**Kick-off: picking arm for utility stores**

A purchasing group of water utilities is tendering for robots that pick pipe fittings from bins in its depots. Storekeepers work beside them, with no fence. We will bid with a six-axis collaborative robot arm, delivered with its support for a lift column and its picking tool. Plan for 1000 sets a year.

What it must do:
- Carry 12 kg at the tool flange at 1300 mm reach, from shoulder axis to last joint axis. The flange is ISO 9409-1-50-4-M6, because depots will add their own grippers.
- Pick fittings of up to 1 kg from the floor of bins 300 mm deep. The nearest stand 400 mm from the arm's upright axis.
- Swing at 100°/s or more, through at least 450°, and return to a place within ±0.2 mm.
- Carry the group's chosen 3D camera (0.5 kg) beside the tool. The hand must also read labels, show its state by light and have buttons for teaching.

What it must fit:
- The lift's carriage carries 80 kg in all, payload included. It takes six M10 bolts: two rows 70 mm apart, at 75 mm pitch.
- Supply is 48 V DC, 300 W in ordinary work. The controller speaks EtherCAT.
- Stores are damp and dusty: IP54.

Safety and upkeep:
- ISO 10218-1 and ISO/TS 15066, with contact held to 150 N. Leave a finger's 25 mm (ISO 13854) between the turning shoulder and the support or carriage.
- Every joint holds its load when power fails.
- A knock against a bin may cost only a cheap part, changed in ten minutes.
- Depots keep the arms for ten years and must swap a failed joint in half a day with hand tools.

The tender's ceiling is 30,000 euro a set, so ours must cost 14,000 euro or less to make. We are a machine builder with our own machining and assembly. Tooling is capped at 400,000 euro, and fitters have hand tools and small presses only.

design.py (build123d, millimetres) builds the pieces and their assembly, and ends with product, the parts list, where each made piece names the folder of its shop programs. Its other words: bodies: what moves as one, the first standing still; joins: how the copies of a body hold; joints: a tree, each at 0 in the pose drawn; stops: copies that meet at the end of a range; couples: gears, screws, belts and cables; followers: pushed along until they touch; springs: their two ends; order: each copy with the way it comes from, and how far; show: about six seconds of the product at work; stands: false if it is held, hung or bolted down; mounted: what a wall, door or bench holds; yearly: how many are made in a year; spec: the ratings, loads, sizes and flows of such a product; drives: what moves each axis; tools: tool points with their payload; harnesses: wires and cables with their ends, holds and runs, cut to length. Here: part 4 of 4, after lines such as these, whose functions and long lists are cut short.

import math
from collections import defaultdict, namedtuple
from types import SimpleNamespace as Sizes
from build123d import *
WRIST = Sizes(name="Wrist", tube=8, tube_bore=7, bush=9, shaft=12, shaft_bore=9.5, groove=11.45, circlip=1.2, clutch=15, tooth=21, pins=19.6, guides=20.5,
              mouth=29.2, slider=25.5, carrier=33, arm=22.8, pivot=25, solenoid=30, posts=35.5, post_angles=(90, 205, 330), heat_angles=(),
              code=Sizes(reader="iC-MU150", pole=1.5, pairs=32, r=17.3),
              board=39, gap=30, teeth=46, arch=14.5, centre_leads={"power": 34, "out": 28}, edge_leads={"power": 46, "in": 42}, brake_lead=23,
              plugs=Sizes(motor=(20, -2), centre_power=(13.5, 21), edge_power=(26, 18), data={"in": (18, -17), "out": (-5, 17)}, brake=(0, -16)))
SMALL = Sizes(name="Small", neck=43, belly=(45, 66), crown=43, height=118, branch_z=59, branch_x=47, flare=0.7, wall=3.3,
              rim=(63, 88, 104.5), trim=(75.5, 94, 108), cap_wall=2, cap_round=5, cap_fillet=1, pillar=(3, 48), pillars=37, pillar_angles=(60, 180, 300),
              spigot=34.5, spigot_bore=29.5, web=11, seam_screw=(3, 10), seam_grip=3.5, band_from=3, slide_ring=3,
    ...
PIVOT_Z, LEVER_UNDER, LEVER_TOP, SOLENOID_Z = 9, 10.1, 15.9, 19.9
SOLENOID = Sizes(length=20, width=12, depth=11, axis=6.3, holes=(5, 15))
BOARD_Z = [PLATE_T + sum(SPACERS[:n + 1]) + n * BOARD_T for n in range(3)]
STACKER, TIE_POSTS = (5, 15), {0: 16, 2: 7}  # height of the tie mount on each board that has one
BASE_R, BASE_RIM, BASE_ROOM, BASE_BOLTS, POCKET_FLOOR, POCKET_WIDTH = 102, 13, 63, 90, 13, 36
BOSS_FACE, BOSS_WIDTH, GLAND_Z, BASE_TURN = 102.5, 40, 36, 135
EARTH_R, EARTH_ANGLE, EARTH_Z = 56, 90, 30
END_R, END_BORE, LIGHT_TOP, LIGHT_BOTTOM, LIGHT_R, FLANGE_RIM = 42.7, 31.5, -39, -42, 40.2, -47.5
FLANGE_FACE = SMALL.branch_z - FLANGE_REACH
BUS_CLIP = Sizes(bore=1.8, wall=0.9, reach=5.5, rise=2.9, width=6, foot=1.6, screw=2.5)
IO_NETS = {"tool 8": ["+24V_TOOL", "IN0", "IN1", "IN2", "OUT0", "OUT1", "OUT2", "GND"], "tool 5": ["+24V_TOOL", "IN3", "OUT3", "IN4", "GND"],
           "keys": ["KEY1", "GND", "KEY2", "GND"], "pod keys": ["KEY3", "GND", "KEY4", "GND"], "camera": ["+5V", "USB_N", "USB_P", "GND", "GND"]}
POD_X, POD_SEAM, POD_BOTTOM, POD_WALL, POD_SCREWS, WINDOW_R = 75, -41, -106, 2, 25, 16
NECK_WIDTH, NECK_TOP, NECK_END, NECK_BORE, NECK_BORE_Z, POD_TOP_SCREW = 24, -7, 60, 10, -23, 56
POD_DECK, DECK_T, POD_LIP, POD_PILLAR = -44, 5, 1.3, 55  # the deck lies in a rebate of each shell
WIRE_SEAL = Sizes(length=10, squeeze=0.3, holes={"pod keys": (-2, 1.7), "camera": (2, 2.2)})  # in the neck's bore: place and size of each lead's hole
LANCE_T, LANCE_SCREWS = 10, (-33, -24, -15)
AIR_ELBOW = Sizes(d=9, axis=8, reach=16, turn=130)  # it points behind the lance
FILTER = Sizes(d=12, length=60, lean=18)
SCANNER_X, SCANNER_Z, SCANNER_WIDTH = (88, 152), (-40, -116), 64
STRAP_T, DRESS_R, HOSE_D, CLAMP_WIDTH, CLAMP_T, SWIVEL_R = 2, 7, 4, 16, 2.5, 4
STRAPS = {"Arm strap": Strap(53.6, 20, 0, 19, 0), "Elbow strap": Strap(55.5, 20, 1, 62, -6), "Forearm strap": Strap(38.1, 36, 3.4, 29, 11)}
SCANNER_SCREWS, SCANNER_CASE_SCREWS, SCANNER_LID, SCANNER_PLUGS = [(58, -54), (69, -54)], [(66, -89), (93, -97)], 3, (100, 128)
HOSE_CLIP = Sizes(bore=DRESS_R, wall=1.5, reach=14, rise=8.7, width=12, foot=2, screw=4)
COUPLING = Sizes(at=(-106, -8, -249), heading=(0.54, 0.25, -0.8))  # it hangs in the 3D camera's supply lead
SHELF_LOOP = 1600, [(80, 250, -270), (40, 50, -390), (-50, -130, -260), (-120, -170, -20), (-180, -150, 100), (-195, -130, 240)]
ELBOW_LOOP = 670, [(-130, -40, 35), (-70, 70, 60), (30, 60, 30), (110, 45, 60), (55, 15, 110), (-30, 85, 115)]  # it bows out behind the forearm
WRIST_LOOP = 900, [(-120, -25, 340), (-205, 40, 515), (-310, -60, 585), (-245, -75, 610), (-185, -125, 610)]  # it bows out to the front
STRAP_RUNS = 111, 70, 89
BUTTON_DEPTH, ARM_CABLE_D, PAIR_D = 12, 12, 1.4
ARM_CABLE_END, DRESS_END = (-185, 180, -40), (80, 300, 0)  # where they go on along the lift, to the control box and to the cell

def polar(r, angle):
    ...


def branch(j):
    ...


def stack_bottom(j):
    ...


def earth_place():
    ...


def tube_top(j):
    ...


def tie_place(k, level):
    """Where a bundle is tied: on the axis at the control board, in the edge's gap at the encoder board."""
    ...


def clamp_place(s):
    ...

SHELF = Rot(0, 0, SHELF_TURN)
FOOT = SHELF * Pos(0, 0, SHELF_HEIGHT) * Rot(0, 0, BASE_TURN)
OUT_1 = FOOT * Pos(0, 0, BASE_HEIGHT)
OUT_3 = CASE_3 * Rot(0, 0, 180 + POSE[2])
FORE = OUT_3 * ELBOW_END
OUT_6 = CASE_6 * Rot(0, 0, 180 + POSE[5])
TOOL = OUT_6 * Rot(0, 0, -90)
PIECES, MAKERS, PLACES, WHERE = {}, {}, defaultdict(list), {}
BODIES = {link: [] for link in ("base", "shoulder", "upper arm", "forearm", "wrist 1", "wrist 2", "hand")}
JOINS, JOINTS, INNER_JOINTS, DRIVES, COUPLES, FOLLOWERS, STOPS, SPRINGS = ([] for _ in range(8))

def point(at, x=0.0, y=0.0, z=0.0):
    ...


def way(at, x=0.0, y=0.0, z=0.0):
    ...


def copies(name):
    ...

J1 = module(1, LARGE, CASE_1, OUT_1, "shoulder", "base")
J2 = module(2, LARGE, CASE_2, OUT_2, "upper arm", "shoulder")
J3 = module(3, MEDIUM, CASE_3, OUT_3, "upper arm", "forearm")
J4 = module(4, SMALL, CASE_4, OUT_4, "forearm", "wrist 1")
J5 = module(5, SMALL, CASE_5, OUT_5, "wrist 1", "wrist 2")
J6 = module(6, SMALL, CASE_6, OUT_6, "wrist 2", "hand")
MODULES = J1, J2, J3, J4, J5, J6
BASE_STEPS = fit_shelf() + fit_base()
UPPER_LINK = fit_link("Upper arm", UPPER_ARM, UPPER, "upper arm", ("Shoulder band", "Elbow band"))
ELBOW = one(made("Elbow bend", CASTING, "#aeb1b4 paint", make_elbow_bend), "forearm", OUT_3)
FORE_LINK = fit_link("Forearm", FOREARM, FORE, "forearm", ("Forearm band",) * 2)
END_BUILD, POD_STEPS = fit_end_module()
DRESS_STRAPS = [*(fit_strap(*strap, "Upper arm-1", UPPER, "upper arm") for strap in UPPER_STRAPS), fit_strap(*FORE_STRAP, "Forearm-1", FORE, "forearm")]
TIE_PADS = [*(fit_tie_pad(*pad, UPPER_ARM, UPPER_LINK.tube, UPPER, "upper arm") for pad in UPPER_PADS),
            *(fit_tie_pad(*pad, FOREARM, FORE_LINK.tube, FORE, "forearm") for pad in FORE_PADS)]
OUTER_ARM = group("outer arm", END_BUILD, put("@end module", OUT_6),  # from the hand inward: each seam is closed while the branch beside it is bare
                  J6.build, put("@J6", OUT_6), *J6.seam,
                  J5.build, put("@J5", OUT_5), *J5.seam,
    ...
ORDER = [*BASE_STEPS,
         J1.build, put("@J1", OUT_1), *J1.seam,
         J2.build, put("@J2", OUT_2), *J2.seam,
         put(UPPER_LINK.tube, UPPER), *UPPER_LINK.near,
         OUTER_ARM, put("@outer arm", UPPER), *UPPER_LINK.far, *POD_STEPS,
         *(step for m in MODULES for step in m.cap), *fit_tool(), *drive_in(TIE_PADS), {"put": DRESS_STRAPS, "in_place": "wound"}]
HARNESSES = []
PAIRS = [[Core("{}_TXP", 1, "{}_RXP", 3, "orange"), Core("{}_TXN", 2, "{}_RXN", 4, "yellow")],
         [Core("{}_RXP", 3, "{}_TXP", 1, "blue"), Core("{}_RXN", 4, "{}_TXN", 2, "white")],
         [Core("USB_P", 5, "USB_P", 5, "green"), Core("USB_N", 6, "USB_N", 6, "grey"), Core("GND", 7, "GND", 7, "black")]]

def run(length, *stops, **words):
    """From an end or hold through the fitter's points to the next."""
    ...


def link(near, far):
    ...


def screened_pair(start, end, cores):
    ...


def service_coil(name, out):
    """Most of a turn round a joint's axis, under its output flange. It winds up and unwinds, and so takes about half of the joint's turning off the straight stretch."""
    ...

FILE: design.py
def bus_side(m, tag, centre, coil=False):
    """Where the bus meets a joint's boards: up the centre tube, or up the gap at the boards' edge. The way leads outward from its tie."""
    j, k, at = m.size, m.size.rear, m.case * Pos(0, 0, m.size.deck)
    level, lengths = (2, k.centre_leads) if centre else (0, k.edge_leads)
    x, y = tie_place(k, level)
    plugs = k.plugs.centre_power if centre else k.plugs.edge_power, k.plugs.data[tag]
    socket, port = ("J2", "A") if tag == "in" else ("J3", "B")  # EtherCAT comes in at port A, and goes on from port B
    keyed = "by a marker sleeve on its lead" if m is J3 else "by the length of its lead"  # in J3 the two data leads cross
    arch = lambda plug: [point(at, x, y, BOARD_Z[2] + 9), point(at, (x + plug[0]) / 2, (y + plug[1]) / 2, BOARD_Z[2] + k.arch)]
    inside = [(0, 0, tube_top(j) - 6), (0, 0, j.gear.seat), (0, 0, j.web - 3)]
    beside = [(x + 1, y, j.deck + 24), *service_coil(j.name, branch(j))] if coil else [(x + 1, y, j.deck + 11), (j.branch_x - 2, y / 2, j.branch_z + 3)]
    return Sizes(ends={f"{tag} power": {"board": m.boards[1], "ref": "J4" if centre else "J5"},
                       f"{tag} data": {"board": m.boards[2], "ref": socket, "keyed": keyed}},
                 hold={"tie": m.mounts[level], "at": point(at, x, y, BOARD_Z[level] + TIE_POSTS[level] - 0.5), "along": way(at, z=1)},
                 port=port, plus="FUSED" if centre and k is WRIST else "+48V",
                 runs=[run(lengths["power"], tag, *arch(plugs[0]), f"{tag} power"), run(lengths[tag], tag, *arch(plugs[1]), f"{tag} data")],
                 way=[point(m.case, *p) for p in (inside if centre else beside)])


def io_side():
    """Under J6 the bus makes three quarters of a turn, which shares the twist, and is clipped to a post on the IO board."""
    clip = WHERE["Bus clip-1"]
    coil = [(*polar(r, angle), z) for r, angle, z in ((25, 150, -3), (23, 100, -2), (19, 50, -2), (10, 10, 0))]
    return Sizes(ends={"in power": {"board": "IO board-1", "ref": "J1"}, "in data": {"board": "IO board-1", "ref": "J2"}}, port="A", plus="+48V",
                 hold={"by": "Bus clip-1", "at": point(clip, BUS_CLIP.reach, 0, BUS_CLIP.rise), "along": way(clip, y=1)},
                 runs=[run(40, "in", "in power"), run(53, "in", "in data")], way=[point(OUT_6, *p) for p in coil])


def plugged(side, after):
    """The side of a bus that is drawn through its joint as the seam closes, and then tied and plugged."""
    for end in (*side.ends.values(), side.hold):
        end["after"] = after
    return side


def bus(name, after, near, far, length, gauge, amps, between=(), release=True, **cover):
    """It goes into the first of its two joints while the branch or tube is still open."""
    wires = [["GND", "out power.1", "in power.1", f"AWG{gauge} black PTFE flex", amps],
             [link(near.plus, far.plus), "out power.2", "in power.2", f"AWG{gauge} red PTFE flex", amps],
             *[["RELEASE", "out data.8", "in data.8", "AWG28 violet PTFE flex", 0.01]] * release]
    pairs = [screened_pair("out data", "in data", [(link(c.net.format(near.port), c.far_net.format(far.port)), c.pin, c.far_pin, c.colour) for c in pair])
             for pair in PAIRS]
    HARNESSES.append({"name": name, "after": after, "ends": near.ends | far.ends, "holds": {"out": near.hold, "in": far.hold}, "wires": wires, "cables": pairs,
                      "runs": [*near.runs, run(length, "out", *near.way, *between, *far.way[::-1], "in", **cover), *far.runs]})


def arm_cable():
    """It goes through the gland and onto the earth screw while the base lies open on the bench."""
    side = plugged(bus_side(J1, "in", True), "@J1")
    pairs = [[(c.net.format(side.port), c.pin, c.pin, c.colour) for c in pair] for pair in PAIRS]
    singles = [("RELEASE", 8, "in data.8", "violet AWG28", 0.01), ("GND", 9, "in power.1", "black AWG16", 6.5), ("+48V", 10, "in power.2", "red AWG16", 6.5),
               ("PE", 11, "earth.1", "green-yellow AWG16", 0)]
    HARNESSES.append({
        "name": "Arm cable", "after": "Cable gland-1",
        "ends": {"box": {"by": "open", "at": point(SHELF, *ARM_CABLE_END), "out": [0, 0, 1]},
                 "strip": {"by": "strip", "at": point(FOOT, BASE_ROOM - 10, 0, GLAND_Z), "along": way(FOOT, x=-1)},
                 "earth": {"on": "Base-1", "by": "ring M4", "at": point(FOOT * earth_place()), "out": way(FOOT, *polar(-1, EARTH_ANGLE)), "row": [0, 0, -1]}, **side.ends},
        "holds": {"gland": {"by": "Cable gland-1", "at": point(FOOT, BOSS_FACE + 15, 0, GLAND_Z), "along": way(FOOT, x=1)}, "in": side.hold},
        "runs": [run(215, "box", "gland"), run(65, "gland", "strip"), run(85, "strip", point(FOOT, 14, 12, EARTH_Z - 3), "earth"),
                 run(390, "strip", *service_coil("Base", OUT_1), *side.way[::-1], "in"), *side.runs],
        "cables": [{"kind": "3x1.5+8x0.05 robot cable, screened twisted pairs", "d": ARM_CABLE_D, "from": "box", "to": "strip",
                    "cores": [*([net, str(n), str(n), colour + " AWG30", 0.05] for pair in pairs for net, n, _, colour in pair),
                              *([net, str(n), str(n), size, amps] for net, n, _, size, amps in singles)]},
                   *(screened_pair("strip", "in data", pair) for pair in pairs)],
        "wires": [[net, f"strip.{n}", pin, f"{size} PTFE flex", amps] for net, n, pin, size, amps in singles]})


def joint_leads(m):
    j, k, at = m.size, m.size.rear, m.case * Pos(0, 0, m.size.deck)
    coil_z, side, rise = stack_bottom(j) + j.motor.stack + j.motor.winding / 2, 3.5, j.motor.r + 7.5
    HARNESSES.append({
        "name": f"{m.name} motor leads", "after": m.boards[2],
        "ends": {"motor": {"on": m.windings, "by": "lead", "at": point(m.case, j.motor.r - j.motor.rim, side, coil_z), "out": way(at, x=1), "row": way(at, y=1), "pitch": 2},
                 "drive": {"board": m.boards[1], "ref": "J3", "fitted_in_place": True, "amps": 10 if j is SMALL else 16}},  # JST VH, or MSTB 2.5 HC
        "runs": [run(j.motor.lead, "motor", point(at, rise, side + 1, 4), point(at, k.gap + 5, side + 2, BOARD_Z[1]),
                     point(at, (k.gap + 5 + k.plugs.motor[0]) / 2, side, BOARD_Z[2] + k.arch), "drive")],
        "wires": [[phase, f"motor.{n}", f"drive.{n}", f"AWG{20 if j is SMALL else 14} {colour} PTFE", j.motor.amps]
                  for n, (phase, colour) in enumerate(zip("UVW", ("red", "white", "black")), 1)]})
    top = SOLENOID_Z + SOLENOID.length
    HARNESSES.append({
        "name": f"{m.name} brake leads", "after": m.boards[2],
        "ends": {"coil": {"on": m.solenoid, "by": "lead", "at": point(at, 0, 3.5 - k.solenoid, top), "out": way(at, z=1), "row": way(at, x=1), "pitch": 1.25},
                 "switch": {"board": m.boards[2], "ref": "J4"}},
        "runs": [run(k.brake_lead, "coil", point(at, 0, (3.5 - k.solenoid + k.plugs.brake[1]) / 2, top + 13), "switch")],
        "wires": [["COIL_FEED", "coil.1", "switch.1", "AWG28 red PTFE", 0.25], ["COIL", "coil.2", "switch.2", "AWG28 blue PTFE", 0.25]]})


def end_module_leads():
    """Each socket, pair of buttons and the camera has its lead to the IO board. The sockets come with their wires, and get their plugs once screwed in."""
    at, colours = OUT_6, ("brown", "white", "green", "blue", "yellow", "grey", "pink", "black")
    behind = lambda name: {"on": name, "by": "lead" if "socket" in name else "solder", "at": point(WHERE[name], z=-BUTTON_DEPTH), "out": way(WHERE[name], z=-1),
                           "row": way(WHERE[name], y=1), "pitch": 1}
    neck = lambda lead: [point(at, x, WIRE_SEAL.holes[lead][0], NECK_BORE_Z) for x in (END_BORE - 1, END_R, NECK_END + 1)]
    camera = {"on": "Camera-1", "by": "JST GH 5", "at": point(at, POD_X, 0, POD_DECK), "out": way(at, z=1), "row": way(at, y=1)}
    leads = {"tool 8": ([behind("Tool socket 8 pin-1")], 40, []), "tool 5": ([behind("Tool socket 5 pin-1")], 40, []),
             "keys": ([behind("Push button-1"), behind("Push button-2")], 40, []),
             "pod keys": ([behind("Push button-3"), behind("Push button-4")], 100, neck("pod keys")), "camera": ([camera], 75, neck("camera"))}
    for ref, (name, (units, length, points)) in enumerate(leads.items(), 3):
        nets = IO_NETS[name]
        each = len(nets) // len(units)
        supply = (26, 1.5) if "tool" in name else (28, 0.8)
        sizes = [supply if "keys" not in name and net[0] in "+G" else (28, 0.05) for net in nets]  # AWG and amps
        HARNESSES.append({"name": f"Lead of {name}", "after": "@camera",
                          "ends": {"board": {"board": "IO board-1", "ref": f"J{ref}", "keyed": "by the length of its lead", "fitted_in_place": "tool" in name},
                                   **{f"unit{n}": end for n, end in enumerate(units)}},
                          "runs": [run(length, "board", *points, f"unit{n}") for n in range(len(units))],
                          "wires": [[net, f"board.{n + 1}", f"unit{n // each}.{n % each + 1}", f"AWG{gauge} {colours[n]} PTFE", amps]
                                    for n, (net, (gauge, amps)) in enumerate(zip(nets, sizes))]})


def dress_pack():
    """The conduit on the straps, clipped to the lance; there the hose goes on to the filter and the cup, and the cables in a loop to the 3D camera.

    From the lowest strap it hangs in a loop under the shelf, which holds the slack for J1 and J2. The elbow's loop is long enough to lie round
    the housing when J3 folds the other way, and the wrist's to wind round the tool over J6's turn and a half.
    """
    clamps = {name: WHERE[name] * clamp_place(STRAPS[name.split("-")[0]]) for name in DRESS_STRAPS}
    holds = {name: {"by": name, "at": point(clamp), "along": way(clamp, z=1)} for name, clamp in clamps.items()}
    holds["lance"] = {"by": "Hose clip-1", "at": point(WHERE["Hose clip-1"], HOSE_CLIP.reach, 0, HOSE_CLIP.rise), "along": way(WHERE["Hose clip-1"], y=1)}
    holds["tie"] = {"tie": "Lance-1", "at": point(TOOL, -35, LANCE_T / 2 + 4, -190), "along": way(TOOL, 0.1, 0, 1)}
    holds["fork"] = {"by": "tape", "on": "End body-1", "at": point(TOOL, 0, -END_R - 2.5, -13), "along": way(TOOL, 1, 0, 0.55)}
    led = lambda at, *points: [point(at, *p) for p in points]
    plug = lambda x, by: {"on": "3D camera-1", "by": by, "at": point(TOOL, x, 0, SCANNER_Z[0]), "out": way(TOOL, z=1)}
    fitting = lambda name, **along: {"on": name, "by": "fitting", "at": point(WHERE[name], **along), "out": way(WHERE[name], **along)}
    coupling = lambda side, other: {"body": "hand", "by": "Deutsch 8", "at": point(TOOL, *COUPLING.at), "out": way(TOOL, *Vector(COUPLING.heading) * side),
                                    "row": way(TOOL, *Vector(0, 1, 0).cross(Vector(COUPLING.heading))), "mates": f"{other}.supply"}
    supply = {"kind": "black 2x0.34 robot cable", "d": 4, "to": "supply", "cores": [["+24V", "1", "1", "brown", 0.4], ["0V", "3", "3", "blue", 0.4]]}
    hose = {"kind": f"black PU hose {HOSE_D}x2.5", "d": HOSE_D}
    conduit = [(SHELF_LOOP[0], "cell", *led(Pos(), *SHELF_LOOP[1]), DRESS_STRAPS[0]), *zip(STRAP_RUNS, DRESS_STRAPS, DRESS_STRAPS[1:]),
               (ELBOW_LOOP[0], DRESS_STRAPS[3], *led(FORE, *ELBOW_LOOP[1]), DRESS_STRAPS[4]), (WRIST_LOOP[0], DRESS_STRAPS[4], *led(FORE, *WRIST_LOOP[1]), "lance")]
    HARNESSES.append({
        "name": "Dress pack", "holds": holds,
        "ends": {"cell": {"by": "open", "at": point(SHELF, *DRESS_END), "out": [0, 0, -1]}, "filter": fitting("Vacuum filter head-1", z=FILTER.length / 2),
                 "supply": coupling(1, "Scanner lead"), "network": plug(SCANNER_PLUGS[1], "RJ45")},
        "runs": [*(run(*stops, cover="conduit 10") for stops in conduit),
                 run(108, "lance", *led(TOOL, (-40, 22, -164), (-20, 30, -158), (0, 26, -148), (9, 15, -156)), "filter", cover="spiral"),
                 run(56, "lance", *led(TOOL, (-43, 15, -165)), "tie"),
                 run(485, "tie", *led(TOOL, (-30, 14, -235), (-60, 6, -285), (-120, -14, -290), (-150, -34, -230), (-130, -46, -148), (-92, -52, -85), (-55, -52, -48)), "fork"),
                 run(150, "fork", *led(TOOL, (33, -46, 0), (69, -40, 12), (105, -22, 16)), "network"),
                 run(128, "tie", *led(TOOL, (-34, 18, -235), (-44, 24, -275), (-62, 18, -298), (-80, 6, -290)), "supply")],
        "cables": [{**hose, "from": "cell", "to": "filter"}, {"kind": "black slim Cat6 robot cable", "d": 4, "from": "cell", "to": "network"}, {**supply, "from": "cell"}]})
    HARNESSES.append({
        "name": "Cup hose", "holds": {"tie": {"tie": "Lance-1", "at": point(TOOL, -18, (LANCE_T + HOSE_D) / 2 + 0.2, -288), "along": way(TOOL, z=1)}},
        "ends": {"filter": fitting("Vacuum filter-1", z=-FILTER.length / 2), "cup": fitting("Air elbow-1", x=AIR_ELBOW.reach) | {"at": point(WHERE["Air elbow-1"], AIR_ELBOW.reach, 0, AIR_ELBOW.axis)}},
        "runs": [run(55, "filter", "tie"), run(100, "tie", *led(TOOL, (-21, 14, -330), (-27, 23, -358)), "cup")], "cables": [{**hose, "from": "filter", "to": "cup"}]})
    HARNESSES.append({
        "name": "Scanner lead", "holds": {"tape": {**holds["fork"], "at": point(TOOL, 0, -END_R - 2.5, -21)}},
        "ends": {"supply": coupling(-1, "Dress pack"), "scanner": plug(SCANNER_PLUGS[0], "M8 4")},
        "runs": [run(262, "supply", *led(TOOL, (-134, -26, -191), (-123, -38, -139), (-92, -44, -94), (-50, -47, -53)), "tape"), run(128, "tape", *led(TOOL, (40, -40, 1), (76, -18, 8)), "scanner")],
        "cables": [{**supply, "from": "scanner"}]})


arm_cable()
bus("Bus J1 to J2", "@J1", bus_side(J1, "out", False, coil=True), plugged(bus_side(J2, "in", True), "@J2"), 375, 16, 5.5)
bus("Bus J2 to J3", "@J2", bus_side(J2, "out", False), plugged(bus_side(J3, "in", False), "@outer arm"), 645, 16, 3.5, cover="braid")
bus("Bus J3 to J4", "@J4", plugged(bus_side(J3, "out", True), "@J3"), bus_side(J4, "in", False), 735, 16, 2.5, [point(OUT_3, 14, 0, -38), point(FORE, z=20)])
bus("Bus J4 to J5", "@J5", plugged(bus_side(J4, "out", True), "@J4"), bus_side(J5, "in", False, coil=True), 265, 22, 2)
bus("Bus J5 to J6", "@J6", plugged(bus_side(J5, "out", True), "@J5"), bus_side(J6, "in", False, coil=True), 265, 22, 1.5)
bus("Bus J6 to end module", "@camera", plugged(bus_side(J6, "out", True), "@J6"), io_side(), 224, 22, 1, release=False)
for joint in MODULES:
    joint_leads(joint)
end_module_leads()
dress_pack()


if __name__ == "__main__":
    assembly = Compound(children=[
        *copies("Large housing"),  # Large housing
        *copies("Large motor shaft"),  # Large motor shaft
        *copies("Large output flange"),  # Large output flange
        *copies("Large centre tube"),  # Large centre tube
        *copies("Arm brake disc"),  # Arm brake disc
        *copies("Arm brake carrier"),  # Arm brake carrier
        *copies("Arm sliding plate"),  # Arm sliding plate
        *copies("Catch pin"),  # Catch pin
        *copies("Guide pin"),  # Guide pin
        *copies("Brake spring"),  # Brake spring
        *copies("Arm brake lever"),  # Arm brake lever
        *copies("Lever pivot"),  # Lever pivot
        *copies("Arm ratchet"),  # Arm ratchet
        *copies("Arm encoder board"),  # Arm encoder board
        *copies("Arm power board"),  # Arm power board
        *copies("Arm control board"),  # Arm control board
        *copies("Arm tube gear"),  # Arm tube gear
        *copies("Encoder pinion"),  # Encoder pinion
        *copies("Counter pinion"),  # Counter pinion
        *copies("Pinion axle"),  # Pinion axle
        *copies("Heat post"),  # Heat post
        *copies("Heat spreader"),  # Heat spreader
        *copies("Large joint band"),  # Large joint band
        *copies("Large cap seal"),  # Large cap seal
        *copies("Large cap"),  # Large cap
        *copies("Medium housing"),  # Medium housing
        *copies("Medium motor shaft"),  # Medium motor shaft
        *copies("Medium output flange"),  # Medium output flange
        *copies("Medium centre tube"),  # Medium centre tube
        *copies("Medium joint band"),  # Medium joint band
        *copies("Medium cap seal"),  # Medium cap seal
        *copies("Medium cap"),  # Medium cap
        *copies("Small housing"),  # Small housing
        *copies("Small motor shaft"),  # Small motor shaft
        *copies("Small output flange"),  # Small output flange
        *copies("Small centre tube"),  # Small centre tube
        *copies("Wrist brake disc"),  # Wrist brake disc
        *copies("Wrist brake carrier"),  # Wrist brake carrier
        *copies("Wrist sliding plate"),  # Wrist sliding plate
        *copies("Wrist brake lever"),  # Wrist brake lever
        *copies("Wrist ratchet"),  # Wrist ratchet
        *copies("Wrist encoder board"),  # Wrist encoder board
        *copies("Wrist power board"),  # Wrist power board
        *copies("Wrist control board"),  # Wrist control board
        *copies("Wrist tube gear"),  # Wrist tube gear
        *copies("Small joint band"),  # Small joint band
        *copies("Small cap seal"),  # Small cap seal
        *copies("Small cap"),  # Small cap
        *copies("Shelf"),  # Shelf
        *copies("Shelf front"),  # Shelf front
        *copies("Shelf back"),  # Shelf back
        *copies("Shelf rib"),  # Shelf rib
        *copies("Shelf gusset"),  # Shelf gusset
        *copies("Base"),  # Base
        *copies("Base cover"),  # Base cover
        *copies("Upper arm"),  # Upper arm
        *copies("Shoulder band"),  # Shoulder band
        *copies("Elbow band"),  # Elbow band
        *copies("Elbow bend"),  # Elbow bend
        *copies("Forearm"),  # Forearm
        *copies("Forearm band"),  # Forearm band
        *copies("End body"),  # End body
        *copies("Light ring"),  # Light ring
        *copies("Tool flange"),  # Tool flange
        *copies("IO board"),  # IO board
        *copies("Pod frame"),  # Pod frame
        *copies("Pod gasket"),  # Pod gasket
        *copies("Pod top"),  # Pod top
        *copies("Pod bottom"),  # Pod bottom
        *copies("Tool adapter"),  # Tool adapter
        *copies("Lance foot"),  # Lance foot
        *copies("Lance"),  # Lance
        *copies("Lance tip"),  # Lance tip
        *copies("Scanner bracket"),  # Scanner bracket
        *copies("Large output bearing"),  # Large output bearing
        *copies("Large crossed rollers"),  # Large crossed rollers
        *copies("Large flexspline"),  # Large flexspline
        *copies("Large gear cover"),  # Large gear cover
        *copies("Large circular spline"),  # Large circular spline
        *copies("Large wave generator"),  # Large wave generator
        *copies("Large front bearing"),  # Large front bearing
        *copies("Large rear bearing"),  # Large rear bearing
        *copies("Large input seal"),  # Large input seal
        *copies("O-ring 75x1.5"),  # O-ring 75x1.5
        *copies("O-ring 120x1.5"),  # O-ring 120x1.5
        *copies("Large stator"),  # Large stator
        *copies("Large windings"),  # Large windings
        *copies("Large rotor"),  # Large rotor
        *copies("Set screw M3x10"),  # Set screw M3x10
        *copies("Cap screw M5x50"),  # Cap screw M5x50
        *copies("Cap screw M5x16"),  # Cap screw M5x16
        *copies("Large wave washer"),  # Large wave washer
        *copies("Arm clutch shim"),  # Arm clutch shim
        *copies("Arm brake lining"),  # Arm brake lining
        *copies("Brake solenoid"),  # Brake solenoid
        *copies("Solenoid plunger"),  # Solenoid plunger
        *copies("Pan screw M2x4"),  # Pan screw M2x4
        *copies("Arm circlip"),  # Arm circlip
        *copies("Arm code ring"),  # Arm code ring
        *copies("Standoff M2.5x18"),  # Standoff M2.5x18
        *copies("Standoff M2.5x6"),  # Standoff M2.5x6
        *copies("Standoff M2.5x8"),  # Standoff M2.5x8
        *copies("Cap screw M2.5x6"),  # Cap screw M2.5x6
        *copies("Board stacker 6"),  # Board stacker 6
        *copies("Board stacker 8"),  # Board stacker 8
        *copies("Arm tube bush"),  # Arm tube bush
        *copies("Encoder magnet"),  # Encoder magnet
        *copies("Standoff M4x70"),  # Standoff M4x70
        *copies("Tie mount 16"),  # Tie mount 16
        *copies("Tie mount 7"),  # Tie mount 7
        *copies("Countersunk screw M3x30"),  # Countersunk screw M3x30
        *copies("Gap pad"),  # Gap pad
        *copies("Dowel 2x6"),  # Dowel 2x6
        *copies("O-ring 112.5x1.5"),  # O-ring 112.5x1.5
        *copies("Large slide ring"),  # Large slide ring
        *copies("Cap screw M5x14"),  # Cap screw M5x14
        *copies("Sealing washer M4"),  # Sealing washer M4
        *copies("Cap screw M4x10"),  # Cap screw M4x10
        *copies("Medium output bearing"),  # Medium output bearing
        *copies("Medium crossed rollers"),  # Medium crossed rollers
        *copies("Medium flexspline"),  # Medium flexspline
        *copies("Medium gear cover"),  # Medium gear cover
        *copies("Medium circular spline"),  # Medium circular spline
        *copies("Medium wave generator"),  # Medium wave generator
        *copies("Medium front bearing"),  # Medium front bearing
        *copies("Medium rear bearing"),  # Medium rear bearing
        *copies("Medium input seal"),  # Medium input seal
        *copies("O-ring 58x1.5"),  # O-ring 58x1.5
        *copies("O-ring 90x1.5"),  # O-ring 90x1.5
        *copies("Medium stator"),  # Medium stator
        *copies("Medium windings"),  # Medium windings
        *copies("Medium rotor"),  # Medium rotor
        *copies("Cap screw M4x40"),  # Cap screw M4x40
        *copies("Cap screw M4x12"),  # Cap screw M4x12
        *copies("Medium wave washer"),  # Medium wave washer
        *copies("Standoff M3x55"),  # Standoff M3x55
        *copies("O-ring 93.5x1.5"),  # O-ring 93.5x1.5
        *copies("Medium slide ring"),  # Medium slide ring
        *copies("Sealing washer M3"),  # Sealing washer M3
        *copies("Cap screw M3x8"),  # Cap screw M3x8
        *copies("Small output bearing"),  # Small output bearing
        *copies("Small crossed rollers"),  # Small crossed rollers
        *copies("Small flexspline"),  # Small flexspline
        *copies("Small gear cover"),  # Small gear cover
        *copies("Small circular spline"),  # Small circular spline
        *copies("Small wave generator"),  # Small wave generator
        *copies("Small front bearing"),  # Small front bearing
        *copies("Small rear bearing"),  # Small rear bearing
        *copies("Small input seal"),  # Small input seal
        *copies("O-ring 39x1.5"),  # O-ring 39x1.5
        *copies("O-ring 64x1.5"),  # O-ring 64x1.5
        *copies("Small stator"),  # Small stator
        *copies("Small windings"),  # Small windings
        *copies("Small rotor"),  # Small rotor
        *copies("Set screw M2x6"),  # Set screw M2x6
        *copies("Cap screw M3x30"),  # Cap screw M3x30
        *copies("Cap screw M3x10"),  # Cap screw M3x10
        *copies("Small wave washer"),  # Small wave washer
        *copies("Wrist clutch shim"),  # Wrist clutch shim
        *copies("Wrist brake lining"),  # Wrist brake lining
        *copies("Wrist circlip"),  # Wrist circlip
        *copies("Wrist code ring"),  # Wrist code ring
        *copies("Wrist tube bush"),  # Wrist tube bush
        *copies("Standoff M3x48"),  # Standoff M3x48
        *copies("O-ring 66.5x1.5"),  # O-ring 66.5x1.5
        *copies("Small slide ring"),  # Small slide ring
        *copies("Dowel 6x14"),  # Dowel 6x14
        *copies("O-ring 127x1.5"),  # O-ring 127x1.5
        *copies("Button screw M3x8"),  # Button screw M3x8
        *copies("Cable gland"),  # Cable gland
        *copies("Pan screw M4x8"),  # Pan screw M4x8
        *copies("Washer M10"),  # Washer M10
        *copies("Cap screw M10x25"),  # Cap screw M10x25
        *copies("O-ring 81x1"),  # O-ring 81x1
        *copies("Countersunk screw M4x12"),  # Countersunk screw M4x12
        *copies("Cap screw M2.5x5"),  # Cap screw M2.5x5
        *copies("Standoff M2.5x25"),  # Standoff M2.5x25
        *copies("Bus clip"),  # Bus clip
        *copies("Push button"),  # Push button
        *copies("Tool socket 8 pin"),  # Tool socket 8 pin

        *copies("Tool socket 5 pin"),  # Tool socket 5 pin
        *copies("Socket cap"),  # Socket cap
        *copies("Wire seal"),  # Wire seal
        *copies("Cap screw M3x25"),  # Cap screw M3x25
        *copies("Camera"),  # Camera
        *copies("Ring light"),  # Ring light
        *copies("Cap screw M2.5x10"),  # Cap screw M2.5x10
        *copies("Camera window"),  # Camera window
        *copies("Button nut"),  # Button nut
        *copies("Arm strap"),  # Arm strap
        *copies("Elbow strap"),  # Elbow strap
        *copies("Forearm strap"),  # Forearm strap
        *copies("Tie pad"),  # Tie pad
        *copies("Cap screw M6x25"),  # Cap screw M6x25
        *copies("Cup holder"),  # Cup holder
        *copies("Thin nut M6"),  # Thin nut M6
        *copies("Air elbow"),  # Air elbow
        *copies("Suction cup"),  # Suction cup
        *copies("Hose clip"),  # Hose clip
        *copies("Filter clip"),  # Filter clip
        *copies("Vacuum filter"),  # Vacuum filter
        *copies("Vacuum filter head"),  # Vacuum filter head
        *copies("3D camera"),  # 3D camera
        *copies("3D camera lid"),  # 3D camera lid
        *copies("3D camera hood"),  # 3D camera hood
        *copies("Button screw M4x10"),  # Button screw M4x10
    ])

product = {
    "name": "Six-axis collaborative robot arm, 12 kg at 1300 mm",
    "yearly": 1000,
    "pieces": PIECES,
    "bodies": BODIES,
    "joins": JOINS,
    "joints": JOINTS + INNER_JOINTS,
    "drives": DRIVES,
    "couples": COUPLES,
    "followers": FOLLOWERS,
    "stops": STOPS,
    "springs": SPRINGS,
    "harnesses": HARNESSES,
    "tools": [{"on": "Tool flange-1", "at": point(OUT_6, z=FLANGE_FACE), "payload_kg": 12}],
    "order": ORDER,
    "stands": False,
    "mounted": ["Shelf back-1"],
    "show": [{"move": {"J1": 70, "J2": -30, "J3": 8, "J4": -10, "J6": 30}, "seconds": 1.2},
             {"move": {"J2": 5, "J3": 20, "J4": 35, "J5": 21}, "seconds": 0.8},
             {"move": {"J1": -205, "J2": -35, "J3": 25, "J4": 15, "J6": -45}, "seconds": 2.8},
             {"move": {"J1": 0, "J2": 0, "J3": 0, "J4": 0, "J5": 0, "J6": 0}, "seconds": 2.2}],
    "spec": {"grams": 32800 + 21000 + 1200,
             "volts": 48, "watts": 300, "ip": 54},
}
